We move heavy machine tools on three-point skate sets: two passive skates under one end of the machine, one skate under the other. Today that third one gets towed by a forklift, and there's rarely room for it. I want a battery-powered, radio-controlled skate that pulls and steers the set itself. 40 t on the set, 20 t of it on this skate. Its load face has to be 180 mm off the floor, because that's what our passive skates measure. It has to turn on the spot under the machine inside a 2.2 m circle, and be no more than 1.4 m wide and 1.3 m long, everything included. Keep it under 450 kg so our small lifting gear can handle it.

Speed between 4.5 and 6 m/min, so the operator can walk beside it. It must start and hold the full 40 t on a 2% slope and get over 5 mm sills. The floors are indoor concrete, often epoxy coated, with swarf, dropped nuts and the odd puddle, and we can't gouge them. Battery: 51.2 V to suit our chargers, good for 1.6 kW over 1.5 hours. A stop button or a lost radio link must stop it without relying on software, even with one fault in the circuit (PL d, EN ISO 13849-1). If it dies under a machine, we need to be able to chock the load and tow it out.

We'd build about 30 a year. We have the usual heavy-equipment shop: welding, turning, milling, grinding, gear cutting, plate and sheet work, assembly. Foundries, forges, moulders, heat treaters, platers, painters and electronics houses are all within reach, plus the normal catalogue suppliers.

**Design reasoning**

## What 40 t asks of one skate

The skate carries 20,000 × 9.81 = 196 kN but pulls all 40 t. I assume 3% rolling resistance and 5% to break away.

- Rolling: 11.8 kN. Breakaway: 19.6 kN. A 2% slope adds 7.8 kN.
- Starting on the slope takes 27.5 kN. With 140 mm rollers and two driven sides, that is 960 N m a side.
- Floor friction needed: 27.5 / 196 = 0.14, if every roller drives.
- Turning on the spot scrubs the rollers sideways. At a friction of 0.7 I estimate up to 1,620 N m a side, still to be tested.

## Choosing the layout

| Question | Chosen | Alternative | Why it loses |
|---|---|---|---|
| Steering | Two sides at different speeds under a free turntable | A slewing drive | It must beat the same scrub: 2 × 1,620 / 0.07 × 0.372 = 17 kN m, within 180 mm of height |
| Driven rollers | All twelve | One axle a side | The friction needed doubles to 0.28 on dusty concrete |
| Uneven floor | Each side rocks on a cross pin | Rigid axles | A 5 mm sill exceeds the tread's 0.9 mm of give, so one axle lifts and the other carries double |
| Axle support | A bearing on both sides of every roller | Bearings at the ends only | Bending at the keyseats rises from 66 to about 480 MPa, reversing every turn |
| Battery | Separate box, hinged on | Box fixed to the chassis | Its front edge, 805 mm ahead and 25 mm up, touches the floor at 1.8° of pitch |

The turntable sits between two roller cassettes, partly over the gear cases. The cassettes' middles are 372 mm from the centre, midway between the two seats of each rocker pin, so each seat takes 49 kN.

## Twelve rollers that share the load

With the chassis' own weight, each roller takes about 16.6 kN. The frame sags under load and lowers the inboard end of each cassette. The treads are therefore 140, 138.8 and 137.6 mm across, the largest outboard. Polyurethane of 95 Shore A is kinder to epoxy than steel rollers.

Each axle is a hollow 40 mm shaft with two long keys. It slides through three rollers, three hardened sleeves and its gear. An M16 draw bolt clamps the stack with 60 kN. With the cassette lowered and that bolt out, the axle slides outboard for a roller change and the gear case stays shut.

The rocker pin is 40 mm. At the outer web the vertical load bends it to 49 kN × 35.5 mm / 6,283 mm³ = 277 MPa, which suits quenched and tempered 42CrMo4, yielding at 650 MPa or more. The rockers move ±3°, or 8 mm between axles 153 mm apart.

## From motor to floor

A 1.5 kW, 3,000 rpm motor on each side drives a 50:1 planetary gearbox, then spur stages of 15:38 and 12:24. That is 253:1, or 11.8 rpm and 5.2 m/min. A 15-tooth idler drives the front axle from the rear one. A chain there would carry about 21 kN at peak and need tensioning.

| Per side | Needed | Available |
|---|---|---|
| Rolling on the level | 410 N m | 1,050 N m rated (4.8 × 253 × 0.89, rounded down) |
| Breakaway on 2% | 960 N m | 2,000 N m peak, for the start only |
| Turn on the spot | up to 1,620 N m | 2,000 N m peak, current-limited to spare the gearbox |
| Holding 40 t on 2% | 275 N m | 4 × 253 = 1,010 N m from the spring-applied brake |

## Getting 196 kN into the frame

A 220 mm load plate runs on a needle thrust bearing only 7 mm high, rated 840 kN static, 4.3 times the load. A 60 mm spigot takes the pull.

From the turntable, a spine and two cross beams carry half the load to the side plates. The rear beam gets 22.7 kN from each side plate at 567.5 mm. At the spine's slot the bare 20 × 138 mm section sees about 257 MPa; the deck welded on top helps. The front beam has it harder: with full load and peak pull I estimate 334 MPa locally at its sweep. S355 this thick yields at 345 MPa, a margin of 1.3 at the rear, there under the vertical load alone, and of only 1.03 at the front. Both cross beams are therefore S690QL, which lifts the margins to 2.7 and 2.1 and asks for preheated welds. Strain gauges go to the sweep first. Wings of the deck run out along the rear beam and brace the side plates against pull and steering.

## A battery box that follows the floor

The box hangs by two hooks on 12 mm pins and rolls on two sprung castors. The rockers' full 3° asks for 5° at this hinge, and its stops are at 6°. Two rubber buffers keep the empty chassis level.

Two 25.6 V, 60 Ah modules in series give 3,070 Wh. 1.6 kW for 1.5 h uses 2,400 Wh, or 78%.

## Materials and processes at 30 a year

| Pieces | Material | Process, and what it asks of the shape |
|---|---|---|
| Spine, side plates, ribs, deck, webs, cross plates | S355, 6 to 25 mm | Laser cut and welded; tabs and slots locate the main plates, and the turntable's and cassettes' seats are finished after welding |
| Cross beams | S690QL, 20 and 25 mm | Laser cut, and preheated for welding |
| Turntable boss; pivot lugs | S355 | Turned; milled |
| Coupling rails and shoes | S355 | Milled, zinc plated |
| Load plate; bush; load pad | C45; bronze; rubber | Turned; the pad is cut from sheet |
| Axles, nuts, bolt heads, rocker pins | 42CrMo4 | Turned; axles and pins ground, pins hard chromed |
| Gears, sleeves | 16MnCr5 | Turned, case-hardened, ground; teeth hobbed, with run-out room |
| Roller cores; treads | Aluminium 6061; polyurethane | Turned and broached; moulded on, with a bare core edge for the mould |
| Gear cases, gear covers | Aluminium 6061 | Milled from plate, so no pattern; bearing seats cut in one set-up |
| Brake rings and covers | Aluminium 6061 | Turned |
| Skids under the gears | Wear steel, 5 mm | Laser cut; square edges push a dropped nut along |
| Hoods, tray, box, lid | DC01, box ends S235 | Laser cut, bent where needed; the box is welded |
| Keepers; handles | S235; stainless 304 | Laser cut; bent rod |

Bought: motors, gearboxes, brakes, encoders, bearings, composite bushes, castors, battery, controllers, radio, safety relay, switches, plugs and fasteners.

## Cables and the stop circuit

There are no hoses. Everything that crosses to the chassis passes two latching plugs in the 30 mm gap behind the box, with free length for the hinge. Motor leads lie in channels on the deck's edges. The controllers are screwed to the 25 mm front beam, which cools them.

A two-channel relay feeds both contactors and the brakes. Each channel runs through one stop-button contact and one radio stop relay. The control board can open this relay but cannot close it.

## Assembly and service

1. Weld the frame on a mandrel through the pin seats, with the cross beams preheated, then finish the turntable's seats.
2. Weld and bore the cassettes. Fit bearings, gears, case and gearmotor, then rollers and axles.
3. Fit controllers and tray, lift the cassettes in from below and pin them.
4. Fit turntable, hoods and rails. Lower the finished box onto its pins, lock it and plug it in.

To tow a dead skate, two screws in each brake cover are swapped for longer M4 ones that draw the brake off. They are reached through a window in the side plate.

## Check against the brief

- **20 t on the skate, 40 t on the set:** to be tested. The sums above hold on an even floor, and at peak pull the front beam's sweep keeps an estimated margin of 2.1 against yield.
- **Load face 180 mm:** met unloaded. It sinks a few millimetres under load, to be measured against the passive skates.
- **Width, length:** met, 1,230 mm of 1,400 over the handles and 1,166 mm of 1,300 from stop button to aerial.
- **Turning on the spot:** the circle is met, 1.98 m of 2.2 at the box's front corners. The turn itself under full load is to be tested, since its torque rests on an estimate.
- **Mass:** met on estimate, 330 kg of 450. The detailed pieces may bring it nearer 380; to be weighed.
- **Speed:** met, 5.2 m/min, between 4.5 and 6.
- **2% slope:** met for torque, with the resistances assumed above: 960 of 2,000 N m a side to start, 275 of 1,010 to hold. The grip of 0.14 is to be tested on wet and dusty epoxy; if it falls short, the treads must change.
- **5 mm sills:** met for clearance. The skids stand 10 mm up and about 6.8 mm under load at their lowest edge. With the front axle up on a sill, their rear edge dips to about 3 mm. The climb takes about 49 kN × 26 mm + 410 N m = 1,680 N m a side, of 2,000 at peak. The passive skates' own climb has to be worked out from their rollers, then the whole tested.
- **Battery:** met on capacity; consumption to be tested.
- **Stop at PL d:** the circuit is built for it; its failure rates and diagnostic coverage are still to be calculated, then validated.
- **Floor damage, swarf and puddles:** missed for dropped nuts. The skids cover only the gears, and 16.6 kN on an M8 nut's 96 mm² is about 170 MPa, where concrete bears some 30. Sweepers must be added before and behind the rollers. Scrub marks, swarf and puddles are to be tested.
- **Towing:** missed. The brakes can be released with tools once the load is chocked, but the model has no towing eye, and the drag of the back-driven gears is to be tested. Before release the frame must get an eye that a tow line can reach under a machine, sized for the drives' peak pull, 2 × 2,000 / 0.07 = 57 kN, plus that drag, since a sill takes more than a start on the slope. Its place has to be worked out, and how the line is hooked on there: the box closes the front, and the rear beam faces in under the machine.

Still open:

- A full-load turn on the spot runs above rated torque, so it must be short. How long motor and gearbox bear it has to be worked out.
- The cassettes only pitch. A ridge along the track can load one row of rollers to about three times its share. Treads, pins and frame must be checked for those 50 kN a roller.
- Rollers on one axle differ by 1.7% in diameter, so the treads creep, and at part load the outer ones carry more. Their wear needs an endurance run.

design.py (build123d, millimetres) builds the pieces and their assembly, and ends with product, the parts list, where each made piece names the folder of its shop programs. Its other words: bodies: what moves as one, the first standing still; joins: how the copies of a body hold; joints: a tree, each at 0 in the pose drawn; stops: copies that meet at the end of a range; couples: gears, screws, belts and cables; rolls: how it runs on the floor; cables: drawn only; order: each copy with the way it comes from, and how far; show: about six seconds of the product at work; along: threaded on before the wire is fixed; bends: pressed aside as the other moves; carries: the load of its use; yearly: how many are made in a year; spec: the ratings, loads, sizes and flows of such a product; drives: what moves each axis; tools: tool points with their payload. Part 1 of 4:

FILE: design.py
"""Battery-powered, radio-controlled load moving skate: 20 t on the skate, 40 t on the three-point set.
x runs across, it travels toward -y, and the origin lies on the floor under the turntable. Left and right are as seen from the front."""
import functools
import math

from build123d import *


SIDES = (-1, 1)  # left, right
LEAD_IN = 0.5  # chamfer at seats, bores and shaft ends
EDGE_BREAK, SCREW_HOLE = 0.3, 12  # on the cut edges that a hand meets; holes up to this size lie under their screws and stay square
PITCH = {3: 0.5, 4: 0.7, 5: 0.8, 6: 1, 8: 1.25, 10: 1.5, 12: 1.75, 16: 2}  # ISO metric coarse threads
TAP_DRILL = {3: 2.5, 4: 3.3, 5: 4.2, 6: 5, 8: 6.8, 10: 8.5, 12: 10.2, 16: 14}
CLEAR = {3: 3.4, 4: 4.5, 5: 5.5, 6: 6.6, 8: 9, 10: 11, 12: 13.5}  # ISO 273 medium clearance holes

# Battery box
BOX_W, BOX_D = 1150, 500
BOX_BOTTOM, BOX_TOP = 25, 135
BOX_BACK = -305
BOX_Y, BOX_FRONT = BOX_BACK - BOX_D / 2, BOX_BACK - BOX_D
PANEL_Z = 82  # height of the controls and work lamps
LID_T, SHELL_T, END_T = 1.5, 2, 4
SEAL_W, SEAL_T, SEAL_GAP, SEAL_INSET = 6, 3, 2, 7  # soft foam tape, which the lid's own weight squeezes by a third onto the ribs
SHELL_RETURN = 20  # flange under the lid
BOX_FLOOR, SHELL_TOP = BOX_BOTTOM + SHELL_T, BOX_TOP - LID_T - SEAL_GAP
END_Z = (BOX_BOTTOM + BOX_TOP) / 2  # height of the handles and lid screws
HANDLE_Y, HANDLE_SPAN, HANDLE_OUT, HANDLE_D, HANDLE_R = 100, 120, 40, 10, 15
HANDLE_THREAD = 12  # depth of the M6 thread in each foot
LID_SCREW_Y = 192
LID_LUG_T, LID_LUG_W, LID_LUG_FOOT, LID_LUG_LEG = 5, 30, 35, 70
WELD_NUT_FLATS, WELD_NUT_H, WELD_NUT_HOLE = 14, 6.5, 10.5  # DIN 929 M8
LAMP_X, LAMP_W, LAMP_H = 517, 58, 50
LAMP_STUD = 39  # from the lamp's middle
BUTTON_X, SOCKET_X, SWITCH_X, STOP_X, GREEN_X, WHITE_X, GAUGE_X = -38, 0, 40, 100, 178, 215, 252
PANEL_HOLE, SMALL_HOLE = 22.3, 16.2  # IEC 60947-5-1 holes for 22 and 16 mm fittings
PANEL_HOLES = [(x, PANEL_HOLE) for x in (SOCKET_X, SWITCH_X, STOP_X, GREEN_X, GAUGE_X)] + [(BUTTON_X, SMALL_HOLE), (WHITE_X, SMALL_HOLE)]

# Inside the box; y from the box's middle
BOX_RIB_X, BOX_RIB_T, BOX_RIB_L = 240, 2, 412
CASTOR_X, CASTOR_Y, CASTOR_TRAIL, CASTOR_WHEEL, CASTOR_THREAD = 400, -160, 20, 50, 24
WELL_D, WELL_WALL, WELL_TOP, WELL_LID_T = 108, 3, 90, 5
MODULE_X, MODULE_Y, MODULE_W, MODULE_D, MODULE_H = 404, 77, 266, 320, 92
POLE_Y, SENSE_Y, POLE_IN = 130, 100, 28  # a module's poles and sense sockets, from its middle and its inboard face
POLE_ROOM, POLE_THREAD, LUG_T, LUG_L = (50, 84, 22), 12, 2, 32  # the corners are cut away so deep, from here outward and down to this height
WIRING_Z = 62  # level of the power cables in the box
POWER_Z, SIGNAL_Z, BUS_Z = 84, 122, 126  # levels of the power, control and receiver cables in the chassis
CLAMP_T, CLAMP_W, CLAMP_FOOT, CLAMP_STUDS, CLAMP_PLAY = 2, 150, 20, (294, 110), 0.8
STRAP_H = MODULE_H - 6  # the modules have a recess for their strap
CLAMP_PAD_T, CLAMP_GAP = 6, 4  # foam, squeezed by a third
MOUNT_W, MOUNT_D, MOUNT_T, MOUNT_Y, MOUNT_POSTS = 450, 350, 3, 35, (426, 326)
STANDOFF_L = 12
MOUNT_Z = BOX_BOTTOM + STANDOFF_L
UNIT_Z, FOOT_T = MOUNT_Z + MOUNT_T, 4  # the electrical units stand here on their feet
FUSE_AT, FUSE_FEET = (150, MODULE_Y - POLE_Y), (0, 25)  # each unit's middle, and from there to its two screws
BMS_AT, BMS_FEET = (-140, MODULE_Y - POLE_Y), (0, 46)
CONVERTER_AT, CONVERTER_FEET = (-150, 75), (0, 41)
CONTACTOR_AT, CONTACTOR_FEET = [(0, -75), (0, 25)], (34, 0)
BLOCK_AT, BLOCK_FEET = (0, 163), (86, 0)
RELAY_AT, RELAY_FEET = (160, 163), (53, 0)
CHARGING_FUSE_AT, CONVERTER_FUSE_AT, BRANCH_FEET = (99, -100), (-56, -106), (0, 21)
UNITS = [(FUSE_AT, FUSE_FEET), (BMS_AT, BMS_FEET), (CONVERTER_AT, CONVERTER_FEET), *[(at, CONTACTOR_FEET) for at in CONTACTOR_AT], (BLOCK_AT, BLOCK_FEET), (RELAY_AT, RELAY_FEET),
         (CHARGING_FUSE_AT, BRANCH_FEET[::-1]), (CONVERTER_FUSE_AT, BRANCH_FEET)]
UNIT_SCREWS = [(x + s * u, y + s * v) for (x, y), (u, v) in UNITS for s in SIDES]
BOARD_AT, BOARD_W, BOARD_D, BOARD_T, BOARD_POSTS, BOARD_HOLE = (135, 70), 140, 100, 1.6, (130, 90), 3.2
BOARD_Z = MOUNT_Z + STANDOFF_L
BOARD_SCREWS = [(k * BOARD_POSTS[0] / 2, s * BOARD_POSTS[1] / 2) for k in (-1, 0, 1) for s in SIDES]
BOARD_PLUGS = {"supply": (-48, 35), "right drive": (-18, 35), "left drive": (14, 35), "left lamp": (46, 35), "battery": (-58, 12), "brakes": (58, 6),
               "button": (-35, -35), "stop": (-18, -35), "green": (0, -35), "white": (14, -35), "gauge": (30, -35), "right lamp": (48, -35)}
LEAD_X, GROMMET_HOLE, PLUG_HOLE = 48, 20, 40  # the drives' leads leave the distribution block and cross the front beam at LEAD_X
INLET_X, INLET_Z, INLET, INLET_HOLE, INLET_SCREWS = 172, 99, (64, 56, 20), (24, 44), 34  # the battery sockets on the back of the box
INLET_LEADS = (84, 99, 113)  # levels of their power, control and receiver leads in the box
GAP_LEADS = {1: (81, 90.5), -1: (101, 110.5, 118)}  # and behind it, where those of the right and the left plug cross
STANDOFF_HOLE, CLINCH_HOLE = {3: 4.2, 4: 7.1}, 5.4  # self-clinching fasteners

# Gears: two spur stages from the gearbox to the rear axle, and a coupling gear from there to the front axle
FAST_MODULE, PINION_TEETH, WHEEL_TEETH, FAST_W = 3, 15, 38, 30
SLOW_MODULE, CLUSTER_TEETH, AXLE_TEETH, COUPLING_TEETH, SLOW_W = 4, 12, 24, 15, 56
FAST_SHIFT, SHIFT, BACKLASH, HOB_CORNER = 0.5, 0.3, 0.2, 0.2  # in each stage the small gears are shifted out and the large ones in by as much
GEARBOX_RATIO, AXLE_Z, COUPLING_Z, MOTOR_Z = 50, 70, 55, 79
AXLE_Y = math.sqrt((SLOW_MODULE * (AXLE_TEETH + COUPLING_TEETH) / 2) ** 2 - (AXLE_Z - COUPLING_Z) ** 2)
CLUSTER_Y = AXLE_Y + math.sqrt((SLOW_MODULE * (AXLE_TEETH + CLUSTER_TEETH) / 2) ** 2 - (MOTOR_Z - AXLE_Z) ** 2)
MOTOR_Y = CLUSTER_Y + FAST_MODULE * (WHEEL_TEETH + PINION_TEETH) / 2

# Running gear: all twelve rollers are keyed, so that whichever of them carry the load also drive and brake it
DRIVE_X = 372  # middle of a cassette
ROLLER_D, ROLLER_W, CORE_D, TREAD_EDGE, TREAD_SLOPE = 2 * AXLE_Z, 80, 125, 1, 1  # the tread's mould shuts on the core's bare edge
AXLE_D, AXLE_PLAY, AXLE_BORE, AXLE_HEAD_D, AXLE_HEAD_T = 40, 0.04, 18, 52, 5  # H7/f7: it slides through rollers, sleeves and gear
AXLE_RELIEF = (3, 0.3)  # width and depth of the grinding relief under the head
AXLE_SINK, PULLER_D, PULLER_PITCH, PULLER_THREAD = 45, 27, 1.5, 20  # the draw bolt's head lies sunk behind an M27 x 1.5 thread for a puller
KEY_W, KEY_H, KEYWAY_DEPTH, HUB_KEYWAY, KEY_PLAY = 12, 8, 5, 23.3, 0.08  # DIN 6885 for a 40 shaft, two opposite, sliding in each hub
ROD_D, ROD_L, ROD_IN = 16, 420, 22  # the draw bolt is threaded rod, and reaches so far into its head
BOLT_HEAD_D, BOLT_HEAD_L, BOLT_HEAD_THREAD, BOLT_SOCKET = 25, 42, 26, (14, 13)
LONG_KEY_L, KEY_START = 360, 6
BEARING_D, BEARING_W, RACE_D, SLEEVE_W = 72, 22, 58, 28  # RNA4910-2RS, and the hardened sleeve on which it runs
BEARING_SEAT = BEARING_D - 0.03  # N7; the rings are set with retaining compound
LIP_D, LIP_T = 68, 2  # the shoulder in each bearing's seat
WEB_T, ROLLER_PITCH = 20, ROLLER_W + SLEEVE_W
ROLLER_GAP = (SLEEVE_W - BEARING_W - LIP_T) / 2  # beside each roller, for the plates' and the weldment's scatter
INNER_T, FACING, INNER_SEAT = 23.5, 1.5, BEARING_W + 0.1  # the inner web is faced after welding, and its bearings lie just under that face
ROLLER_X = [DRIVE_X + k * ROLLER_PITCH for k in (-1, 0, 1)]
SEAT_WAYS = (-1, 1, 1)  # the seats of the other three webs open inboard or outboard, toward the end from which they are bored
WEB_X = [x + ROLLER_PITCH / 2 - way * (BEARING_W + LIP_T - WEB_T) / 2 for x, way in zip(ROLLER_X, SEAT_WAYS)]
CAMBER = 0.6  # each roller's radius is so much less than its outer neighbour's: the frame's sag under the rated load evens them out
STACK_IN, STACK_OUT = ROLLER_X[0] - ROLLER_W / 2, ROLLER_X[2] + ROLLER_W / 2 + SLEEVE_W  # the end of the axle gear, and the face under the axle's head
GEARBOX_X, CASSETTE_OUT = STACK_IN - ROLLER_GAP, WEB_X[2] + WEB_T / 2
CASSETTE_IN = GEARBOX_X - INNER_T
WEB_Y, WEB_BOTTOM, WEB_TOP, CROSS_T = 155, 24, 124, 10
WEB_HOLE_Z, WEB_HOLE_D = 58, 40  # lightening hole between the axles
HUMP_R, TAB_H, TAB_PLAY, PLATE_SCATTER = 30, 40, 0.2, 1.4  # slots take plate at the top of EN 10029 class A
BACK_FOOT, BACK_SHOULDER, BACK_CROWN = (95, WEB_TOP, 6), (80, 154, 15), (0, 160, 200)  # y, z and radius of the outer web's raised back, between the rocker's stops
TAB_Z, CROSS_Y = (WEB_BOTTOM + WEB_TOP) / 2, WEB_Y + CROSS_T / 2

# Gear case
HUB_D, HUB_BEARING_D, JOURNAL_D, JOURNAL_BEARING_D, NEEDLE_W = 60, 68, 40, 50, 20  # HK6020 and NK40/20
NEEDLE_GRIP, JOURNAL_PLAY, END_PLAY, HUB_GAP, CENTRE = 0.03, 0.01, 0.2, 1, 4  # h5 journals, ground between centres
THRUST_D, THRUST_BACKING, THRUST_T, THRUST_PLAY = 85, 4.75, 8.75, 0.3  # AXK 6085 between an LS and an AS washer
CASE_T, CASE_ROOM, CASE_BOTTOM, CASE_HEEL, CASE_TOP, CASE_FRONT, CASE_REAR = 98, SLOW_W + 2 * THRUST_T + THRUST_PLAY, 15, 22, 142, -140, 288
CASE_SHOULDER, CASE_WAIST, CASE_STEP = 125, (30, 95), (88, 108)  # the pivot lug passes over its waist
TIP_ROOM, SHANK_ROOM = 1.2, 80
CASE_SCREWS = [(-118, 115), (-122, 25), (-34, 25), (-40, 116), (34, 25), (40, 116)]  # with the two sunk ones, four stand round each axle and take its side thrust
SUNK_SCREWS, CASE_DOWELS = [(130, 28), (122, 120)], [(-130, 101), (230, 130)]
WASHERS, CASE_SINK, BOLT_SINK = {8: (8.4, 16, 1.6), 10: (10.5, 20, 2)}, 12, 18  # ISO 7089
GEAR_COVER_T, GEAR_COVER_ROOM, GEAR_COVER_BOSS = 42, FAST_W + 2, (66, 56)
GEAR_COVER_SCREWS, GEAR_COVER_DOWELS, GEAR_COVER_THREAD = [(89, 113), (109, 24), (214, 32), (270, MOTOR_Z), (210, 131)], [(95, 32), (238, 119)], 15
DOWEL_D, DOWEL_L = 10, 24
DOWEL_DEPTH, DOWEL_SLOT_PLAY, DOWEL_FLOAT = DOWEL_L / 2 + 3, 0.03, 1  # a dowel's slot has this play across, and this much along
CASE_X, CASE_BACK = CASSETTE_IN - CASE_ROOM, CASSETTE_IN - CASE_T
SLOW_X, FAST_X = CASSETTE_IN - THRUST_T - THRUST_PLAY / 2 - SLOW_W, CASE_BACK - (GEAR_COVER_ROOM + FAST_W) / 2  # inboard faces of the teeth
CASE_SEAT_X = CASE_X - NEEDLE_W
HUB_X, SHAFT_X = CASE_SEAT_X + HUB_GAP, CASE_BACK - GEAR_COVER_ROOM - NEEDLE_W + END_PLAY  # inboard ends of the axle gears, and of cluster gear and pinion
SHAFT_END = CASSETTE_IN + NEEDLE_W - END_PLAY
NUT_D, NUT_T, NUT_L, NUT_GRIP, NUT_PLAY = 50, 5, 30, 0.03, 0.2  # the draw bolt's flanged nut, pressed into the axle gear
CLAMP_UP = 3  # the axle ends this short of that nut; the lengths in its stack scatter by 0.4 in all
AXLE_X = HUB_X + NUT_L + CLAMP_UP
AXLE_L = STACK_OUT - AXLE_X

# Skids: under the gears, where case and cover reach below the frame
SKID_T, SKID_REAR, SKID_WING, SKID_THREAD, SKID_SINK = 5, 190, 100, 13, 13.5  # the wing lies under the cover from there back
SKID_WEB_SCREWS, SKID_CASE_SCREWS, SKID_CASE_X = (-104, -52, 52, 104, 172), (-104, 56, 172), CASE_BACK + 12

# Gearmotor
GEARBOX_D, GEARBOX_L, GEARBOX_PILOT, PILOT_H, GEARBOX_BOLTS = 115, 105, 80, 5, 100  # 115 frame planetary gearbox
SPOT_D, SPOT_DEPTH = GEARBOX_D + 2, 0.5  # its seat on the inner web is faced after welding, square to the pinion's bearings
SPLINES, SPLINE_BORE, SPLINE_D, SPLINE_W, OUTPUT_L = 6, 21, 25, 5, 48  # its shaft, ISO 14 6 x 21 x 25
SPLINE_L, SPLINE_RELIEF, PINION_GAP = 44, 26, 0.4  # the shoulder of the gearbox's shaft locates the pinion
MOTOR_D, MOTOR_L, MOTOR_PILOT, MOTOR_BOLTS, MOTOR_FLANGE_T, MOTOR_SHAFT, MOTOR_SHAFT_L = 110, 132, 95, 130, 12, 19, 35  # 110 frame motor
TERMINAL_AT, GLAND_RISE, GLAND_Y, GLAND_OUT = 104, 61, 10, 32  # the motor's terminal box and its two cable entries
BRAKE_D, BRAKE_L, BRAKE_BOLTS, BRAKE_SHAFT, BRAKE_THREAD, ARMATURE = 87, 42.3, 72, 14, 11, (12, 17)
ENCODER_D, ENCODER_L, ENCODER_BOLTS, ENCODER_SHAFT = 38, 16, 46, 8
CAP_D, CAP_BORE, CAP_L, CAP_T, CAP_SPIGOT = 108, 102, 36, 4, 5  # ring and cover shut in brake and encoder; each is short enough to pass between encoder and side plate
CAP_LAP, CAP_LAP_D, CAP_PLAY, CAP_RELIEF = 4, 105, 0.1, 0.3  # the cover bears on the ring's shoulder alone, and clears the end of its lap
SPOT_X = GEARBOX_X - SPOT_DEPTH
MOTOR_X = SPOT_X + GEARBOX_L
BRAKE_X = MOTOR_X + MOTOR_L
ENCODER_X = BRAKE_X + BRAKE_L
PINION_L = SPOT_X - PILOT_H - PINION_GAP - SHAFT_X

# Rockers
PIVOT_Z, ROCK = 124, 3
PIN_D, PIN_PLAY, PIN_OUT, PIN_CHAMFER, PIN_THREAD = 40, 0.08, 12, 1.5, 24  # f7 once it is chromed; the M12 thread takes a puller
PIN_SEAT, LUG_DEPTH = PIN_D + 0.2, 36  # the frame's two seats are bored before welding and held in line by a mandrel
BUSH_D, BUSH_L, BUSH_FLANGE_D, BUSH_FLANGE_T, MIDDLE_BUSH_L = 44, 26, 53, 2, 20  # ISO 3547 composite bushes
PRESS, BUSH_CLOSES = 0.08, 0.06  # a bronze bush is bored larger by what it closes when pressed in
ROCKER_PLAY, PIVOT_PAD_T = 1.5, 12  # the play at each end of a cassette takes the weldments' scatter
KEEPER_T, KEEPER_W, KEEPER_H, KEEPER_BITE, KEEPER_SCREWS, KEEPER_SCREW_Z = 6, 90, 30, 7, 60, 94
KEEPER_TOP = PIVOT_Z - PIN_D / 2 + KEEPER_BITE
STOP_Y, STOP_T = (100, 154), 25

# Frame
RED_X = 300  # the frame is bare to here; beyond lie the hoods
FRAME_FRONT, FRAME_REAR, FRAME_BOTTOM, FRAME_TOP = -275, 315, 20, 158
FRONT_T, BEAM_T, SIDE_T, DECK_T, HOOD_T = 25, 20, 20, 6, 1.5
SIDE_IN = CASSETTE_OUT + BUSH_FLANGE_T + ROCKER_PLAY + PIVOT_PAD_T
SIDE_OUT, DECK_TOP = SIDE_IN + SIDE_T, FRAME_TOP + DECK_T
BAY_FRONT, SPINE_REAR = FRAME_FRONT + FRONT_T, FRAME_REAR - BEAM_T
NOSE_Y, NOSE_TOP, NOSE_ANGLE = -170, 124, 20  # the hoods slope down toward the box
NOSE_R = 33  # the front beam sweeps down to its ends
FRAME_TAB_Z, FRAME_TAB_H = 75, 50
LUG_W, LUG_BOTTOM, LUG_CHAMFER, LUG_END = 52, 98, 8, CASSETTE_IN - BUSH_FLANGE_T - ROCKER_PLAY
PIVOT_PAD = (90, 68)
RIB_END, RIB_HOLE = (45, 96), (34, 50, 20)
SPINE_STEP = (-170, -130, 36)  # room for the bay tray
BEAM_WINDOWS = [(360, 100, 60), (490, 100, 76)]  # x, length and height of the lightening holes under the hoods
FRONT_WINDOWS = [(480, 100, 50)]
SIDE_WINDOWS = [(-150, 100, 56)]
BRAKE_WINDOW = 84  # in side plate and hood, on the motor's axis
WINDOW_Z, WINDOW = INLET_Z, (32, 56)  # cable ways in the front beam, on its neutral axis
DECK_INSET, DECK_LAP, DECK_LAP_Y, DECK_R = 6, 34, -150, 25  # the deck is stressed, so its inside corners are well rounded
WING_Y, WING_R = 235, 75  # under each hood the deck runs out along the rear beam, behind the motor's leads, and braces the side plate against pull and steering
OPENING_X, OPENING_Y, OPENING = 154, -213, (260, 62)  # service openings
COVER, COVER_SCREWS = (2 * RED_X, 96), (292, 44)
SCREW_RELIEF = 12  # notches in the spine under the cover's middle screws
HOOD_SIDE_SCREWS = [(y, z) for z in (40, 135) for y in (-160, 280)]
HOOD_BOTTOM, HOOD_GAP, HOOD_EDGE, HOOD_WINDOW = 22, 0.5, RED_X + 1.5, (104, 76, 112)
HOOD_Z = DECK_TOP + 0.2  # under the hoods' tops: room for their powder coat and the deck's
LIFT_POINTS, LIFT_HOLE = [(-230, 70), (140, 70)], 44
LIFT_THREAD = 20
TRAY_T, TRAY_X, TRAY_REAR, TRAY_BOTTOM, TRAY_FLANGE, TRAY_FLANGE_TOP = 2, 298, -180, 21, 26, 108
TRAY_SCREWS = [(s * 313, z) for s in SIDES for z in (58, 88)]
CONTROLLER_X, CONTROLLER, CONTROLLER_Z, CONTROLLER_SCREWS, SOCKET_Y = 180, (120, 90, 48), 95, (134, 64), BAY_FRONT + 33
RECEIVER_Y, RECEIVER_Z, RECEIVER, RECEIVER_SCREWS, AERIAL_Z = 205, 75, (100, 76, 30), 92, 90
CABLE_X, AERIAL_X = RIB_HOLE[0], (BEAM_T + RECEIVER[2]) / 2
CHANNEL_T, CHANNEL_W, CHANNEL_Z, CHANNEL_Y = 1.5, 30, (149, 163), (-150, 130)  # the motor leads lie in it, over the rollers and the rocker pin
BEAM_THREAD = 10  # depth of the blind threads in the front beam

# Couplings of the box: it hangs by two hooks on pins, and follows the floor on its castors
BOX_GAP = FRAME_FRONT - BOX_BACK
RAIL_X, RAIL_W, RAIL_BOTTOM, RAIL_TOP, RAIL_SCREWS = 255, 86, 30, 100, (64, 46)
RAIL_SLOT, RAIL_FLOOR, RAIL_LEAD, RAIL_SINK_D, RAIL_GRIP = 42, 42, 3, 15, 11
HINGE_OUT, HINGE_Z, HINGE_D, HINGE_L, HINGE_PLAY, TILT = 13, 58, 12, 80, 0.3, 6  # the rockers' whole range asks for 5 degrees
HINGE_SEAT = HINGE_D - 0.02  # P7: its grip alone holds the m6 pin
SHOE_W, SHOE_T, SHOE_Z, SHOE_STEP, SHOE_R, SHOE_SCREWS = 40, 8, (26, 130), 86, 5, (38, 80)
HOOK_R, HOOK_TIP, HOOK_LEAD = 11, 46, 4
LOCK_RELIEF = 12  # room for the locking screw's plain shank, in both cheeks, so that one rail serves either side
BUFFER_Z, BUFFER_D, BUFFER_H, BUFFER_SQUEEZE = 110, 40, 28, 4  # 500 N each, which keeps the empty chassis level
BUFFER_SEAT, LOCK_Z, HINGE_Y = BOX_GAP - BUFFER_H + BUFFER_SQUEEZE, HINGE_Z + HOOK_R + HINGE_PLAY + 8 / 2, FRAME_FRONT - HINGE_OUT

# Turntable
PAD_TOP, PAD_T, PLATE_D, PLATE_T = 180, 6, 220, 20
PLATE_Z = PAD_TOP - PAD_T - PLATE_T
THRUST_BORE, THRUST_OD, THRUST_H = 130, 170, 7  # AXK 130170 between two AS washers
SEAT_Z = PLATE_Z - THRUST_H
SPIGOT_D, SPIGOT_PLAY, SPIGOT_BUSH_D, SPIGOT_BUSH_L = 60, 0.05, 70, 40  # H8/f7
BORE_Z = SEAT_Z - SPIGOT_BUSH_L
BOSS_D, BOSS_BODY_D, BOSS_STEP, BOSS_BOTTOM, BOSS_GAP, PLATE_GAP = 240, 140, 130, 85, 1, 2
BOSS_EDGE = 6  # chamfer under its flange, which the gear covers pass as they rock
WIPER_BORE, WIPER_CORD, WIPER_GROOVE, WIPER_Z = 215, 3.5, 4.6, 159
RETAINER_D, RETAINER_L, RETAINER_HEAD, RETAINER_BORE, RETAINER_SINK, RETAINER_PLAY = 16, 40, 24, 17, 26, 0.5  # ISO 7379 shoulder screw
PLUG_H, PLUG_GRIP = 12, 1.4  # a rubber plug keeps water from the retaining screw's hole
JACK_CIRCLE, JACK_HOLE = 194, 10  # two M8 set screws jack the plate out of its seal, and their threads then take lifting eyes

UP, DOWN = (Align.CENTER, Align.CENTER, Align.MIN), (Align.CENTER, Align.CENTER, Align.MAX)
CUT = Mode.SUBTRACT


# ---------------------------------------------------------------- sketches and features that pieces share

def outline(points, plane=Plane.XY):
    """A polygon; a point (x, y, r) is a rounded corner."""
    with BuildSketch() as sketch:
        Polygon(*[p[:2] for p in points], align=None)
        for x, y, r in [p for p in points if len(p) == 3]:
            fillet(sketch.vertices().sort_by_distance((x, y, 0))[0], r)
    return plane * sketch.sketch


def bent(points, t, plane=Plane.XY):
    """The section of sheet t thick that lies left of the line through the points, bent to an inside radius of t."""
    ways = [(Vector(b) - Vector(a)).normalized() for a, b in zip(points, points[1:])]
    near, far = [], []
    for point, a, b in zip(points, ways[:1] + ways, ways + ways[-1:]):
        other, turn = Vector(point) + Vector(-a.Y - b.Y, a.X + b.X) * t / (1 + a.dot(b)), a.cross(b).Z
        radii = ([], []) if abs(turn) < 1e-9 else ([2 * t], [t]) if turn > 0 else ([t], [2 * t])
        near.append((*point, *radii[0]))
        far.append((other.X, other.Y, *radii[1]))
    return outline(near + far[::-1], plane)


def cut_edges(piece, t):
    """Where the cut faces of sheet or plate t thick meet its two skins, but for the holes of screws and studs.
    On pieces too long for the mill, or too thin for its vises, they are broken by hand; the laser cuts them square."""
    cuts = piece.faces().filter_by(lambda face: 2 * face.area < t * sum(edge.length for edge in face.edges()))
    skins = (piece.faces() - cuts).edges()
    return cuts.edges().filter_by(lambda edge: edge in skins and not (edge.is_closed and edge.radius <= SCREW_HOLE / 2))


def between(x0, x1, y0, y1, z0, z1, mode=Mode.ADD):
    with Locations(((x0 + x1) / 2, (y0 + y1) / 2, (z0 + z1) / 2)):
        Box(abs(x1 - x0), abs(y1 - y0), abs(z1 - z0), mode=mode)


def rod(d, z0, z1, mode=Mode.ADD):
    with Locations((0, 0, (z0 + z1) / 2)):
        Cylinder(d / 2, abs(z1 - z0), mode=mode)


def hexagon(flats, z0, z1, mode=Mode.ADD):
    with BuildSketch(Plane.XY.offset(z0)) as sketch:
        RegularPolygon(flats / 2, 6, major_radius=False)
    extrude(sketch.sketch, z1 - z0, mode=mode)


def spun(points, mode=Mode.ADD):
    """A profile of (radius, z) points, revolved about z."""
    revolve(outline(points, Plane.XZ), Axis.Z, mode=mode)


def tap_depth(d, depth):
    """How deep the tapping drill goes for a blind thread."""
    return depth + 3 * PITCH[d]


def tapped(d, depth):
    """A blind thread that runs down from the current locations."""
    rod(d, 0, -depth, CUT)
    rod(TAP_DRILL[d], 0, -tap_depth(d, depth), CUT)
    with Locations((0, 0, -tap_depth(d, depth))):
        Cone(0, TAP_DRILL[d] / 2, 0.3 * TAP_DRILL[d], align=DOWN, mode=CUT)


def seat(d, t, lead=LEAD_IN):
    """A bored seat with a lead-in at both ends, through a plate t thick about z = 0."""
    rod(d, -t / 2, t / 2, CUT)
    with Locations(Location((0, 0, t / 2)), Location((0, 0, -t / 2), (180, 0, 0))):
        Cone(d / 2, d / 2 + lead, lead, align=DOWN, mode=CUT)


def blind_seat(d, depth, lead=LEAD_IN):
    """A bored seat with a lead-in, down from the current locations."""
    rod(d, 0, -depth, CUT)
    Cone(d / 2, d / 2 + lead, lead, align=DOWN, mode=CUT)


def facing(at, way):
    """The place of a piece whose z axis points that way."""
    return Plane(origin=at, z_dir=way).location


def grid(spacing, x=0, y=0):
    """The corners of a rectangle about (x, y)."""
    return [(x + a * spacing[0] / 2, y + b * spacing[1] / 2) for a in SIDES for b in SIDES]


def circle_of(d, count, start=0):
    return [(d / 2 * math.cos(math.radians(start + k * 360 / count)), d / 2 * math.sin(math.radians(start + k * 360 / count))) for k in range(count)]


def ring_profile(bore, d, length, edge=LEAD_IN):
    a, b = bore / 2, d / 2
    return [(a + edge, 0), (b - edge, 0), (b, edge), (b, length - edge), (b - edge, length), (a + edge, length), (a, length - edge), (a, edge)]


def turned(profile):
    with BuildPart() as part:
        spun(profile)
    return part.part


def washer(bore, d, t):
    with BuildPart() as part:
        with BuildSketch():
            Circle(d / 2)
            Circle(bore / 2, mode=CUT)
        extrude(amount=t)
    return part.part


# ---------------------------------------------------------------- frame: plates drawn flat about z = 0, with their y upward

CONTROLLER_HOLES = [p for s in SIDES for p in grid(CONTROLLER_SCREWS, s * CONTROLLER_X, CONTROLLER_Z)]
RAIL_HOLES = [p for s in SIDES for p in grid(RAIL_SCREWS, s * RAIL_X, (RAIL_BOTTOM + RAIL_TOP) / 2)]
KEEPER_HOLES = [(s * KEEPER_SCREWS / 2, KEEPER_SCREW_Z) for s in SIDES]
RECEIVER_HOLES = [(RECEIVER_Y, RECEIVER_Z + s * RECEIVER_SCREWS / 2) for s in SIDES]
COVER_HOLES = [(k * COVER_SCREWS[0], OPENING_Y + s * COVER_SCREWS[1] / 2) for k in (-1, 0, 1) for s in SIDES]


def beam_outline(end_top, windows):
    half = [(SIDE_IN, FRAME_BOTTOM), (SIDE_IN, end_top)]
    if end_top < FRAME_TOP:
        half += [(RED_X - NOSE_R, end_top, NOSE_R), (RED_X - NOSE_R, FRAME_TOP)]
    with BuildSketch() as sketch:
        add(outline(half + [(-p[0], *p[1:]) for p in half[::-1]]))
        with Locations((0, FRAME_TAB_Z)):
            Rectangle(2 * SIDE_IN + SIDE_T, FRAME_TAB_H)  # tabs halfway through the side plates; the weld fills the rest and is dressed flush
            Rectangle(BEAM_T + PLATE_SCATTER, FRAME_TAB_H + TAB_PLAY, mode=CUT)  # slot for the spine
        for x, length, height in windows:
            with Locations(*[(s * x, (FRAME_BOTTOM + end_top) / 2) for s in SIDES]):
                SlotOverall(length, height, mode=CUT)
    return sketch.sketch


def make_front_beam(broken=True):
    with BuildPart() as beam:
        extrude(beam_outline(NOSE_TOP, FRONT_WINDOWS), FRONT_T / 2, both=True)
        with BuildSketch():
            with Locations(*[(s * LEAD_X, WINDOW_Z) for s in SIDES]):
                SlotOverall(*WINDOW[::-1], rotation=90)
        extrude(amount=FRONT_T, both=True, mode=CUT)
        with Locations(*RAIL_HOLES):
            rod(8, -FRONT_T, FRONT_T, CUT)
        for d, holes in ((5, CONTROLLER_HOLES), (6, TRAY_SCREWS)):
            with Locations(*[facing((x, z, -FRONT_T / 2), (0, 0, -1)) for x, z in holes]):
                tapped(d, BEAM_THREAD)
        if broken:
            chamfer(cut_edges(beam, FRONT_T), EDGE_BREAK)
    return beam.part


def make_rear_beam(broken=True):
    with BuildPart() as beam:
        extrude(beam_outline(FRAME_TOP, BEAM_WINDOWS), BEAM_T / 2, both=True)
        with Locations((AERIAL_X, AERIAL_Z)):
            rod(12, -BEAM_T, BEAM_T, CUT)
        if broken:
            chamfer(cut_edges(beam, BEAM_T), EDGE_BREAK)
    return beam.part


def make_side_plate():
    slope_end = FRAME_TOP - (NOSE_Y - FRAME_FRONT) * math.tan(math.radians(NOSE_ANGLE))
    with BuildPart() as plate:
        with BuildSketch():
            add(outline([(FRAME_FRONT, FRAME_BOTTOM), (FRAME_REAR, FRAME_BOTTOM), (FRAME_REAR, FRAME_TOP), (NOSE_Y, FRAME_TOP, 40), (FRAME_FRONT, slope_end)]))
            for y, t in ((FRAME_FRONT, FRONT_T), (FRAME_REAR, BEAM_T)):
                with Locations((y, FRAME_TAB_Z)):
                    Rectangle(2 * t + TAB_PLAY, FRAME_TAB_H + TAB_PLAY, mode=CUT)
            for y, length, height in SIDE_WINDOWS:
                with Locations((y, (FRAME_BOTTOM + FRAME_TOP) / 2)):
                    SlotOverall(length, height, mode=CUT)
            for d, holes in ((6, HOOD_SIDE_SCREWS), (8, KEEPER_HOLES), (16, LIFT_POINTS), (BRAKE_WINDOW, [(MOTOR_Y, MOTOR_Z)])):
                with Locations(*holes):
                    Circle(d / 2, mode=CUT)
        extrude(amount=SIDE_T / 2, both=True)
        with Locations((0, PIVOT_Z)):
            seat(PIN_SEAT, SIDE_T)
    return plate.part


def make_pivot_pad():
    """Doubles the side plate round the rocker pin, and is the cassette's end stop."""
    with BuildPart() as pad:
        with BuildSketch():
            with Locations((0, PIVOT_Z)):
                RectangleRounded(*PIVOT_PAD, 10)
                Circle(PIN_D / 2 + 1, mode=CUT)
        extrude(amount=PIVOT_PAD_T / 2, both=True)
    return pad.part


def make_spine():
    front, rear, top = SPINE_STEP
    cradle = [(BOSS_D / 2 + TAB_PLAY, FRAME_TOP), (BOSS_D / 2 + TAB_PLAY, BOSS_STEP), (BOSS_BODY_D / 2 + TAB_PLAY, BOSS_STEP), (BOSS_BODY_D / 2 + TAB_PLAY, BOSS_BOTTOM)]
    with BuildPart() as spine:
        with BuildSketch():
            add(outline([(BAY_FRONT, top), (front, top, 30), (rear, FRAME_BOTTOM, 30), (SPINE_REAR, FRAME_BOTTOM), (SPINE_REAR, FRAME_TOP), *cradle, *[(-y, z) for y, z in cradle[::-1]], (BAY_FRONT, FRAME_TOP)]))
            for y, t in ((BAY_FRONT, FRONT_T), (SPINE_REAR, BEAM_T)):
                with Locations((y, FRAME_TAB_Z)):
                    Rectangle(2 * t, FRAME_TAB_H)
            with Locations(*[(y, FRAME_TOP) for x, y in COVER_HOLES if x == 0]):
                SlotCenterToCenter(SCREW_RELIEF, SCREW_RELIEF, rotation=90, mode=CUT)
        extrude(amount=BEAM_T / 2, both=True)
        with Locations(*[(y, z, BEAM_T / 2) for y, z in RECEIVER_HOLES]):
            tapped(5, BEAM_THREAD)
    return spine.part


def make_cross_rib():
    (knee, end), body = RIB_END, BOSS_BODY_D / 2 + TAB_PLAY
    with BuildPart() as rib:
        with BuildSketch():
            add(outline([(BEAM_T / 2, FRAME_BOTTOM), (end - knee, FRAME_BOTTOM, 40), (end, FRAME_BOTTOM + knee, 40), (end, LUG_BOTTOM), (body, LUG_BOTTOM), (body, BOSS_BOTTOM), (BEAM_T / 2, BOSS_BOTTOM)]))
            with Locations(RIB_HOLE[:2]):
                Circle(RIB_HOLE[2] / 2, mode=CUT)
        extrude(amount=BEAM_T / 2, both=True)
    return rib.part


def make_pivot_lug():
    """Drawn in its place on the right: it lies on the cross rib, under the boss's flange, and reaches over the gear case."""
    half = [(LUG_W / 2 - LUG_CHAMFER, LUG_BOTTOM), (LUG_W / 2, LUG_BOTTOM + LUG_CHAMFER), (LUG_W / 2, FRAME_TOP)]
    root = BOSS_BODY_D / 2 + TAB_PLAY
    with BuildPart() as lug:
        extrude(outline(half + [(-y, z) for y, z in half[::-1]], Plane.YZ.offset(root)), LUG_END - root, dir=(1, 0, 0))
        rod(BOSS_D + 2 * TAB_PLAY, BOSS_STEP, FRAME_TOP, CUT)
        with Locations(facing((LUG_END, 0, PIVOT_Z), (1, 0, 0))):
            blind_seat(PIN_SEAT, LUG_DEPTH, 1)
    return lug.part


def make_rocker_stop():
    """Its underside slopes by the rocker's angle, so that the outer web meets it along its whole length."""
    rock = math.radians(ROCK)
    underside = [(y, PIVOT_Z + (WEB_TOP - PIVOT_Z) / math.cos(rock) + y * math.tan(rock), 2) for y in STOP_Y]
    with BuildPart() as stop:
        extrude(outline(underside + [(y, FRAME_TOP) for y in STOP_Y[::-1]]), STOP_T / 2, both=True)
    return stop.part


def make_deck(broken=True):
    """Its wings are welded to the rear beam along both edges, and round their tips."""
    front, rear, lap, tip = FRAME_FRONT + DECK_INSET, FRAME_REAR - DECK_INSET, RED_X + DECK_LAP, SIDE_IN - DECK_INSET
    half = [(RED_X, front, 3), (RED_X, DECK_LAP_Y, DECK_R), (lap, DECK_LAP_Y, 6), (lap, WING_Y, WING_R), (tip, SPINE_REAR, 3), (tip, rear, 3)]
    with BuildPart() as deck:
        with BuildSketch():
            add(outline(half + [(-x, y, r) for x, y, r in half[::-1]]))
            Circle(BOSS_D / 2 + TAB_PLAY, mode=CUT)
            with Locations(*[(s * OPENING_X, OPENING_Y) for s in SIDES]):
                RectangleRounded(*OPENING, DECK_R, mode=CUT)
            with Locations(*COVER_HOLES):
                Circle(6 / 2, mode=CUT)
        extrude(amount=DECK_T)
        if broken:
            chamfer(cut_edges(deck, DECK_T), EDGE_BREAK)
    return deck.part


BOSS_INSIDE = [((PLATE_D + BOSS_GAP) / 2 + 1, DECK_TOP), ((PLATE_D + BOSS_GAP) / 2, DECK_TOP - 2), ((PLATE_D + BOSS_GAP) / 2, PLATE_Z - PLATE_GAP), ((THRUST_OD + BOSS_GAP) / 2, PLATE_Z - PLATE_GAP),
               ((THRUST_OD + BOSS_GAP) / 2, SEAT_Z), (SPIGOT_BUSH_D / 2 + LEAD_IN, SEAT_Z), (SPIGOT_BUSH_D / 2, SEAT_Z - LEAD_IN), (SPIGOT_BUSH_D / 2, BORE_Z)]


def make_turntable_boss():
    with BuildPart() as boss:
        spun([(0, BOSS_BOTTOM), (BOSS_BODY_D / 2 - 1, BOSS_BOTTOM), (BOSS_BODY_D / 2, BOSS_BOTTOM + 1), (BOSS_BODY_D / 2, BOSS_STEP), (BOSS_D / 2 - BOSS_EDGE, BOSS_STEP), (BOSS_D / 2, BOSS_STEP + BOSS_EDGE),
              (BOSS_D / 2, DECK_TOP - 1), (BOSS_D / 2 - 1, DECK_TOP), *BOSS_INSIDE, (0, BORE_Z)])
        rod(12, BOSS_BOTTOM, BORE_Z, CUT)  # thread of the retaining screw
    return boss.part


# ---------------------------------------------------------------- turntable

SPIGOT_R, SPIGOT_END, CAGE_PILOT_R, CAGE_PILOT_Z = (SPIGOT_D - SPIGOT_PLAY) / 2, BORE_Z + 3, THRUST_BORE / 2 - 0.2, SEAT_Z + 1.5
PLATE_UNDERSIDE = [(SPIGOT_R - 1, SPIGOT_END), (SPIGOT_R, SPIGOT_END + 1), (SPIGOT_R, CAGE_PILOT_Z), (CAGE_PILOT_R - LEAD_IN, CAGE_PILOT_Z), (CAGE_PILOT_R, CAGE_PILOT_Z + LEAD_IN),
                   (CAGE_PILOT_R, PLATE_Z), (PLATE_D / 2 - LEAD_IN, PLATE_Z), (PLATE_D / 2, PLATE_Z + LEAD_IN)]
JACK_HOLES = circle_of(JACK_CIRCLE, 2)


def make_load_plate():
    rim, top = PLATE_D / 2, PLATE_Z + PLATE_T
    with BuildPart() as plate:
        spun([(0, SPIGOT_END), *PLATE_UNDERSIDE, (rim, top - LEAD_IN), (rim - LEAD_IN, top), (0, top)])
        spun([(WIPER_BORE / 2, WIPER_Z - WIPER_GROOVE / 2), (rim, WIPER_Z - WIPER_GROOVE / 2), (rim, WIPER_Z + WIPER_GROOVE / 2), (WIPER_BORE / 2, WIPER_Z + WIPER_GROOVE / 2)], CUT)
        rod(RETAINER_BORE, BORE_Z, top, CUT)
        rod(RETAINER_SINK, BORE_Z + RETAINER_L - RETAINER_PLAY, top, CUT)
        with Locations(*JACK_HOLES):
            rod(8, PLATE_Z, top, CUT)
    return plate.part


def make_load_pad():
    with BuildPart() as pad:
        add(washer(RETAINER_SINK, PLATE_D - 2 * LEAD_IN, PAD_T))
        with Locations(*JACK_HOLES):
            rod(JACK_HOLE, 0, PAD_T, CUT)
    return pad.part


SPIGOT_BUSH = ring_profile(SPIGOT_D + BUSH_CLOSES, SPIGOT_BUSH_D + PRESS, SPIGOT_BUSH_L, 1)


def make_spigot_bush():
    return turned(SPIGOT_BUSH)


def make_thrust_bearing():
    with BuildPart() as bearing:
        rod(THRUST_OD, 0, 1)  # housing washer
        rod(THRUST_OD - 1, 1, THRUST_H - 1)  # needles in their cage
        rod(THRUST_BORE, 0, THRUST_H, CUT)
    return bearing.part


def make_thrust_bearing_washer():
    return washer(THRUST_BORE, THRUST_OD, 1)


def make_wiper():
    with BuildPart() as ring:
        Torus((WIPER_BORE + WIPER_CORD) / 2, WIPER_CORD / 2)
    return ring.part


def make_retaining_screw():
    with BuildPart() as screw:
        spun([(0, -18), (4.95, -18), (6, -16.95), (6, -4), (9.57 / 2, -4), (9.57 / 2, 0), (RETAINER_D / 2 - 0.48, 0), (RETAINER_D / 2, 0.48), (RETAINER_D / 2, RETAINER_L - 2), (0.47 * RETAINER_D, RETAINER_L - 2),
              (0.47 * RETAINER_D, RETAINER_L), (RETAINER_HEAD / 2, RETAINER_L), (RETAINER_HEAD / 2, RETAINER_L + 9.04), (RETAINER_HEAD / 2 - 0.96, RETAINER_L + 10), (0, RETAINER_L + 10)])
        hexagon(8, RETAINER_L + 3.4, RETAINER_L + 10, CUT)
    return screw.part


def make_centre_plug():
    """Comes out by its stud; the plate then lifts off after one screw, and its bearings are greased from above."""
    r = (RETAINER_SINK + PLUG_GRIP) / 2
    with BuildPart() as plug:
        spun([(0, -PLUG_H), (r - 1.5, -PLUG_H), (r, 3 - PLUG_H), (r, 0), (r - 3, 0), (r - 3, 3 - PLUG_H), (3, 3 - PLUG_H), (3, -3), (4.5, -3), (4.5, 0), (0, 0)])
    return plug.part


# ---------------------------------------------------------------- cassettes

GEARBOX_HOLES = circle_of(GEARBOX_BOLTS, 4, 45)
BOLT_HOLES = [(MOTOR_Y + u, MOTOR_Z + v) for u, v in GEARBOX_HOLES]
AXLE_SEATS = [(s * AXLE_Y, AXLE_Z) for s in SIDES]
COUPLING_AT, CLUSTER_AT, MOTOR_AT = (0, COUPLING_Z), (CLUSTER_Y, MOTOR_Z), (MOTOR_Y, MOTOR_Z)
JOURNAL_SEAT, HUB_SEAT = JOURNAL_BEARING_D - NEEDLE_GRIP, HUB_BEARING_D - NEEDLE_GRIP


def web_outline(raised):
    with BuildSketch() as sketch:
        with Locations((0, TAB_Z)):
            Rectangle(2 * WEB_Y, WEB_TOP - WEB_BOTTOM)
            Rectangle(2 * (WEB_Y + CROSS_T), TAB_H)  # tabs for the cross plates
        if raised:
            half = [(WEB_Y, TAB_Z), (WEB_Y, WEB_TOP), BACK_FOOT, BACK_SHOULDER]
            add(outline([*half, BACK_CROWN, *[(-p[0], *p[1:]) for p in half[::-1]]]))
        else:
            with Locations((0, PIVOT_Z)):
                Circle(HUMP_R)
        with Locations((0, WEB_HOLE_Z)):
            Circle(WEB_HOLE_D / 2, mode=CUT)
    return sketch.sketch


def roller_web(lead, raised=False):
    with BuildPart() as web:
        extrude(web_outline(raised), WEB_T / 2, both=True)
        with Locations(*[(*at, WEB_T / 2) for at in AXLE_SEATS]):
            blind_seat(BEARING_SEAT, WEB_T - LIP_T)
            rod(LIP_D, 0, -WEB_T, CUT)
        with Locations((0, PIVOT_Z)):
            seat(BUSH_D, WEB_T, lead)
    return web.part


def make_middle_web():
    return roller_web(LEAD_IN)


def make_outer_web():
    """It takes the side plate's load from the pin, so its back is raised over both axles and keeps their seats round."""
    return roller_web(BUSH_FLANGE_T, raised=True)  # the lead-in clears the bend of the bush's flange


HEEL_OUTLINE = [(SKID_REAR, CASE_BOTTOM), (SKID_REAR + 10, CASE_HEEL, 11)]  # behind the skid, web, case and cover rise over the frame's underside
REAR_OUTLINE = [*HEEL_OUTLINE, (CASE_REAR, CASE_HEEL, 40), (CASE_REAR, CASE_TOP, 40), (CASE_STEP[1], CASE_TOP, 20), (CASE_STEP[0], CASE_SHOULDER, 20)]


def dowel_slot(dowels):
    """The second dowel of a pair stands in a slot that points at the first: it sets the turn, and leaves their distance free."""
    (x0, y0), (x1, y1) = dowels
    with BuildSketch() as slot:
        with Locations((x1, y1)):
            SlotCenterToCenter(DOWEL_FLOAT, DOWEL_D + DOWEL_SLOT_PLAY, rotation=math.degrees(math.atan2(y1 - y0, x1 - x0)))
    return slot.sketch

def make_inner_web():
    """The right one: it runs on behind the cassette, and carries the gearmotor on one face and the gear case on the other."""
    front, face = -WEB_Y - CROSS_T, -INNER_T / 2
    with BuildPart() as web:
        with BuildSketch():
            add(outline([(front, WEB_BOTTOM, 5), (CASE_FRONT, WEB_BOTTOM, 3), (CASE_FRONT, CASE_BOTTOM), *REAR_OUTLINE, (front, CASE_SHOULDER, 5)]))
            with Locations((0, PIVOT_Z)):
                Circle(HUMP_R)
            for d, holes in ((CLEAR[10], BOLT_HOLES), (8, CASE_SCREWS + SUNK_SCREWS), (DOWEL_D, CASE_DOWELS[:1]), (LIP_D, AXLE_SEATS)):
                with Locations(*holes):
                    Circle(d / 2, mode=CUT)
        extrude(amount=INNER_T / 2, both=True)
        extrude(Plane.XY.offset(face) * dowel_slot(CASE_DOWELS), DOWEL_DEPTH, dir=(0, 0, 1), mode=CUT)
        with Locations((*MOTOR_AT, -face)):
            rod(SPOT_D, 0, -SPOT_DEPTH, CUT)
        with Locations((*MOTOR_AT, -SPOT_DEPTH / 2)):
            seat(GEARBOX_PILOT, INNER_T - SPOT_DEPTH)
        with Locations((0, PIVOT_Z)):
            seat(BUSH_D, INNER_T, BUSH_FLANGE_T)
        for d, depth, seats in ((BEARING_SEAT, INNER_SEAT, AXLE_SEATS), (JOURNAL_SEAT, NEEDLE_W, (COUPLING_AT, CLUSTER_AT))):
            with Locations(*[facing((*at, face), (0, 0, -1)) for at in seats]):
                blind_seat(d, depth)
        with Locations(*[facing((y, CASE_BOTTOM, 0), (0, -1, 0)) for y in SKID_WEB_SCREWS]):
            tapped(6, SKID_THREAD)
    return web.part


def mirrored(right):
    with BuildPart() as left:
        add(mirror(right, Plane.XY, mode=Mode.PRIVATE))
    return left.part


def make_left_inner_web():
    return mirrored(make_inner_web())


def make_cross_plate():
    with BuildPart() as plate:
        with BuildSketch():
            with Locations((GEARBOX_X, WEB_BOTTOM)):
                Rectangle(CASSETTE_OUT - GEARBOX_X, WEB_TOP - WEB_BOTTOM, align=Align.MIN)
            with Locations(*[(x, TAB_Z) for x in WEB_X]):
                Rectangle(WEB_T + PLATE_SCATTER, TAB_H + TAB_PLAY, mode=CUT)
        extrude(amount=CROSS_T / 2, both=True)
    return plate.part


def composite_bush(length):
    return [(PIN_D / 2, -length), (BUSH_D / 2 - 0.36, -length), (BUSH_D / 2, 1 - length), (BUSH_D / 2, 0)]


def make_rocker_bush():
    return turned([*composite_bush(BUSH_L - BUSH_FLANGE_T), (BUSH_FLANGE_D / 2, 0), (BUSH_FLANGE_D / 2, BUSH_FLANGE_T), (PIN_D / 2, BUSH_FLANGE_T, 0.9 * BUSH_FLANGE_T)])


def make_middle_bush():
    return turned([*composite_bush(MIDDLE_BUSH_L), (PIN_D / 2, 0)])


PIN_L, PIN_SLOT = SIDE_OUT + PIN_OUT - (LUG_END - LUG_DEPTH + 2), KEEPER_T + 0.2


def make_rocker_pin():
    with BuildPart() as pin:
        rod(PIN_D - PIN_PLAY, 0, PIN_L)
        chamfer(pin.edges().filter_by(GeomType.CIRCLE), PIN_CHAMFER)
        between(KEEPER_BITE - PIN_D / 2, -PIN_D, -PIN_D, PIN_D, PIN_L - PIN_OUT, PIN_L - PIN_OUT + PIN_SLOT, CUT)  # DIN 15058 keeper slot
        with Locations((0, 0, PIN_L)):
            tapped(12, PIN_THREAD)
            Cone(6, 8, 2, align=DOWN, mode=CUT)  # centre
    return pin.part


def make_keeper_plate():
    with BuildPart() as plate:
        with BuildSketch():
            with Locations((0, KEEPER_TOP - 0.2 - KEEPER_H / 2)):
                RectangleRounded(KEEPER_W, KEEPER_H, 4)
            with Locations(*KEEPER_HOLES):
                Circle(CLEAR[8] / 2, mode=CUT)
        extrude(amount=KEEPER_T / 2, both=True)
    return plate.part


LONG_KEY_AT, AXLE_END = KEY_START + LONG_KEY_L / 2, AXLE_L + AXLE_HEAD_T  # from the axle's inboard end


def make_axle():
    """Hollow for the draw bolt, which clamps rollers and sleeves between its head and the axle gear. With that bolt out it slides off outboard, and the gear case stays shut."""
    r, (width, depth) = (AXLE_D - AXLE_PLAY) / 2, AXLE_RELIEF
    with BuildPart() as axle:
        spun([(AXLE_BORE / 2, LEAD_IN), (AXLE_BORE / 2 + LEAD_IN, 0), (r - 1.5, 0), (r, 1.5), (r, AXLE_L - width), (r - depth, AXLE_L - width), (r - depth, AXLE_L), (AXLE_HEAD_D / 2, AXLE_L),
              (AXLE_HEAD_D / 2, AXLE_END - LEAD_IN), (AXLE_HEAD_D / 2 - LEAD_IN, AXLE_END), (AXLE_BORE / 2, AXLE_END)])
        rod(PULLER_D - PULLER_PITCH, AXLE_END - AXLE_SINK, AXLE_END, CUT)
        rod(PULLER_D, AXLE_END - PULLER_THREAD, AXLE_END, CUT)
        for s in SIDES:
            with BuildSketch(Plane.YZ.offset(s * (AXLE_D / 2 - KEYWAY_DEPTH))):
                with Locations((0, LONG_KEY_AT)):
                    SlotOverall(LONG_KEY_L, KEY_W, rotation=90)
            extrude(amount=s * KEY_H, mode=CUT)
    return axle.part


def keyed(profile):
    """A turned ring with both keyways."""
    with BuildPart() as hub:
        spun(profile)
        between(-HUB_KEYWAY, HUB_KEYWAY, -(KEY_W + KEY_PLAY) / 2, (KEY_W + KEY_PLAY) / 2, 0, max(z for _, z in profile), CUT)
    return hub.part


RACE_R = (RACE_D - JOURNAL_PLAY) / 2
CORE, SLEEVE = ring_profile(AXLE_D, CORE_D, ROLLER_W), ring_profile(AXLE_D, 2 * RACE_R, SLEEVE_W)


def make_roller_core():
    return keyed(CORE)


def make_bearing_sleeve():
    """The needles' raceway, and the spacer between two rollers; the axle's keys pass under it."""
    return keyed(SLEEVE)


def tread(r):
    return turned([(CORE_D / 2, TREAD_EDGE), (r, TREAD_EDGE + TREAD_SLOPE, 2), (r, ROLLER_W - TREAD_EDGE - TREAD_SLOPE, 2), (CORE_D / 2, ROLLER_W - TREAD_EDGE)])


def make_roller_tread():
    return tread(ROLLER_D / 2)


def make_middle_tread():
    return tread(ROLLER_D / 2 - CAMBER)


def make_inner_tread():
    return tread(ROLLER_D / 2 - 2 * CAMBER)


def make_long_key():
    """It runs from the gear to the last roller, so that what has once been threaded onto it stays in line."""
    with BuildPart() as key:
        with BuildSketch(Plane.YZ.offset(AXLE_D / 2 - KEYWAY_DEPTH)):
            SlotOverall(LONG_KEY_L, KEY_W, rotation=90)
        extrude(amount=KEY_H)
    return key.part


def make_bearing_outer_ring():
    with BuildPart() as ring:
        rod(BEARING_D, -BEARING_W / 2, BEARING_W / 2)
        chamfer(ring.edges().filter_by(GeomType.CIRCLE), 0.6)
        rod(RACE_D + 0.06, -BEARING_W, BEARING_W, CUT)  # over the needles
        with Locations((0, 0, -BEARING_W / 2), (0, 0, BEARING_W / 2)):
            rod(BEARING_D - 7, -0.5, 0.5, CUT)  # the seals lie back from the faces
    return ring.part


NUT_R = (AXLE_D + NUT_GRIP) / 2
AXLE_NUT = [(NUT_D / 2 - LEAD_IN, 0), (NUT_D / 2, LEAD_IN), (NUT_D / 2, NUT_T), (NUT_R, NUT_T), (NUT_R, NUT_L - LEAD_IN), (NUT_R - LEAD_IN, NUT_L)]


def make_axle_nut():
    """Tapped right through. It stays in the axle gear, where its flange is bedded in sealant and shuts the keyways against the case's grease."""
    return turned([(ROD_D / 2, 0), *AXLE_NUT, (ROD_D / 2 + 1, NUT_L), (ROD_D / 2, NUT_L - 1)])


BOLT_HEAD = ring_profile(TAP_DRILL[ROD_D], BOLT_HEAD_D, BOLT_HEAD_L, 0.3)[1:5]


def make_draw_bolt_head():
    """Set on its rod with high-strength threadlocker, so that both come out as one bolt."""
    flats, depth = BOLT_SOCKET
    with BuildPart() as head:
        spun([(0, 0), *BOLT_HEAD, (0, BOLT_HEAD_L)])
        rod(ROD_D, 0, BOLT_HEAD_THREAD, CUT)
        rod(TAP_DRILL[ROD_D], 0, BOLT_HEAD_L - depth, CUT)
        hexagon(flats, BOLT_HEAD_L - depth, BOLT_HEAD_L, CUT)
    return head.part


def make_cable_channel():
    (low, high), (front, rear) = CHANNEL_Z, CHANNEL_Y
    with BuildPart() as channel:
        extrude(bent([(0, high - low), (0, 0), (CHANNEL_W, 0), (CHANNEL_W, high - low)], CHANNEL_T, Plane.XZ), (rear - front) / 2, both=True)
    return channel.part


# ---------------------------------------------------------------- drives: parts on an axis are drawn with z outboard, and a keyway and a tooth toward x

def tip_radius(module, teeth, shift=0):
    return module * (teeth / 2 + 1 + shift)


def tooth_gaps(module, teeth, shift=0):
    """The gaps of a spur gear with 20 degree involute flanks, and the root fillets that the hob's rounded corners leave."""
    pressure, pitch, corner = math.radians(20), module * teeth / 2, HOB_CORNER * module
    base, root, out = pitch * math.cos(pressure), pitch - (1.25 - shift) * module, tip_radius(module, teeth, shift) + 0.3
    half_tooth = (math.pi / 2 + 2 * shift * math.tan(pressure) - BACKLASH / module) / teeth + math.tan(pressure) - pressure
    half_land = (math.pi / 4 - 1.25 * math.tan(pressure)) * module - corner * (1 - math.sin(pressure)) / math.cos(pressure) + BACKLASH / 2

    def flank(r):
        roll = math.acos(base / r)
        return Vector(r, 0).rotate(Axis.Z, math.degrees(math.pi / teeth - half_tooth + math.tan(roll) - roll))

    def trochoid(slope):
        travel = (pitch - root - corner) / math.tan(slope)
        return Vector(root + corner * (1 - math.sin(slope)), travel + corner * math.cos(slope)).rotate(Axis.Z, math.degrees((half_land - travel) / pitch))
    rounding = [trochoid(math.radians(slope)) for slope in (90, 65, 45, 32, 25, 20)]
    start = max(base, rounding[-1].length)
    side = [rounding[-1], *[flank(start + (out - start) * (k / 5) ** 1.5) for k in range(1, 6)]]
    with BuildSketch() as gap:
        with BuildLine():
            for s in SIDES:
                Spline(*[(p.X, s * p.Y) for p in rounding])
                Spline(*[(p.X, s * p.Y) for p in side])
            ThreePointArc((rounding[0].X, -rounding[0].Y), (root, 0), rounding[0])
            Polyline(side[-1], (out + module, 0), (side[-1].X, -side[-1].Y))
        make_face()
    with BuildSketch() as gaps:
        with PolarLocations(0, teeth, 180 / teeth):
            add(gap.sketch)
    return gaps.sketch


def cut_teeth(gear, z0, z1):
    extrude(Plane.XY.offset(z0) * tooth_gaps(*gear), z1 - z0, dir=(0, 0, 1), mode=CUT)


AXLE_GEAR, COUPLING_GEAR, CLUSTER_GEAR = (SLOW_MODULE, AXLE_TEETH, -SHIFT), (SLOW_MODULE, COUPLING_TEETH, SHIFT), (SLOW_MODULE, CLUSTER_TEETH, SHIFT)
WHEEL_GEAR, PINION_GEAR = (FAST_MODULE, WHEEL_TEETH, -FAST_SHIFT), (FAST_MODULE, PINION_TEETH, FAST_SHIFT)
HUB_R, JOURNAL_R, HUB_L = (HUB_D - JOURNAL_PLAY) / 2, (JOURNAL_D - JOURNAL_PLAY) / 2, STACK_IN - HUB_X
COUPLING_X, PILOT_END = CASE_SEAT_X + END_PLAY, CASSETTE_IN - HUB_GAP - HUB_X
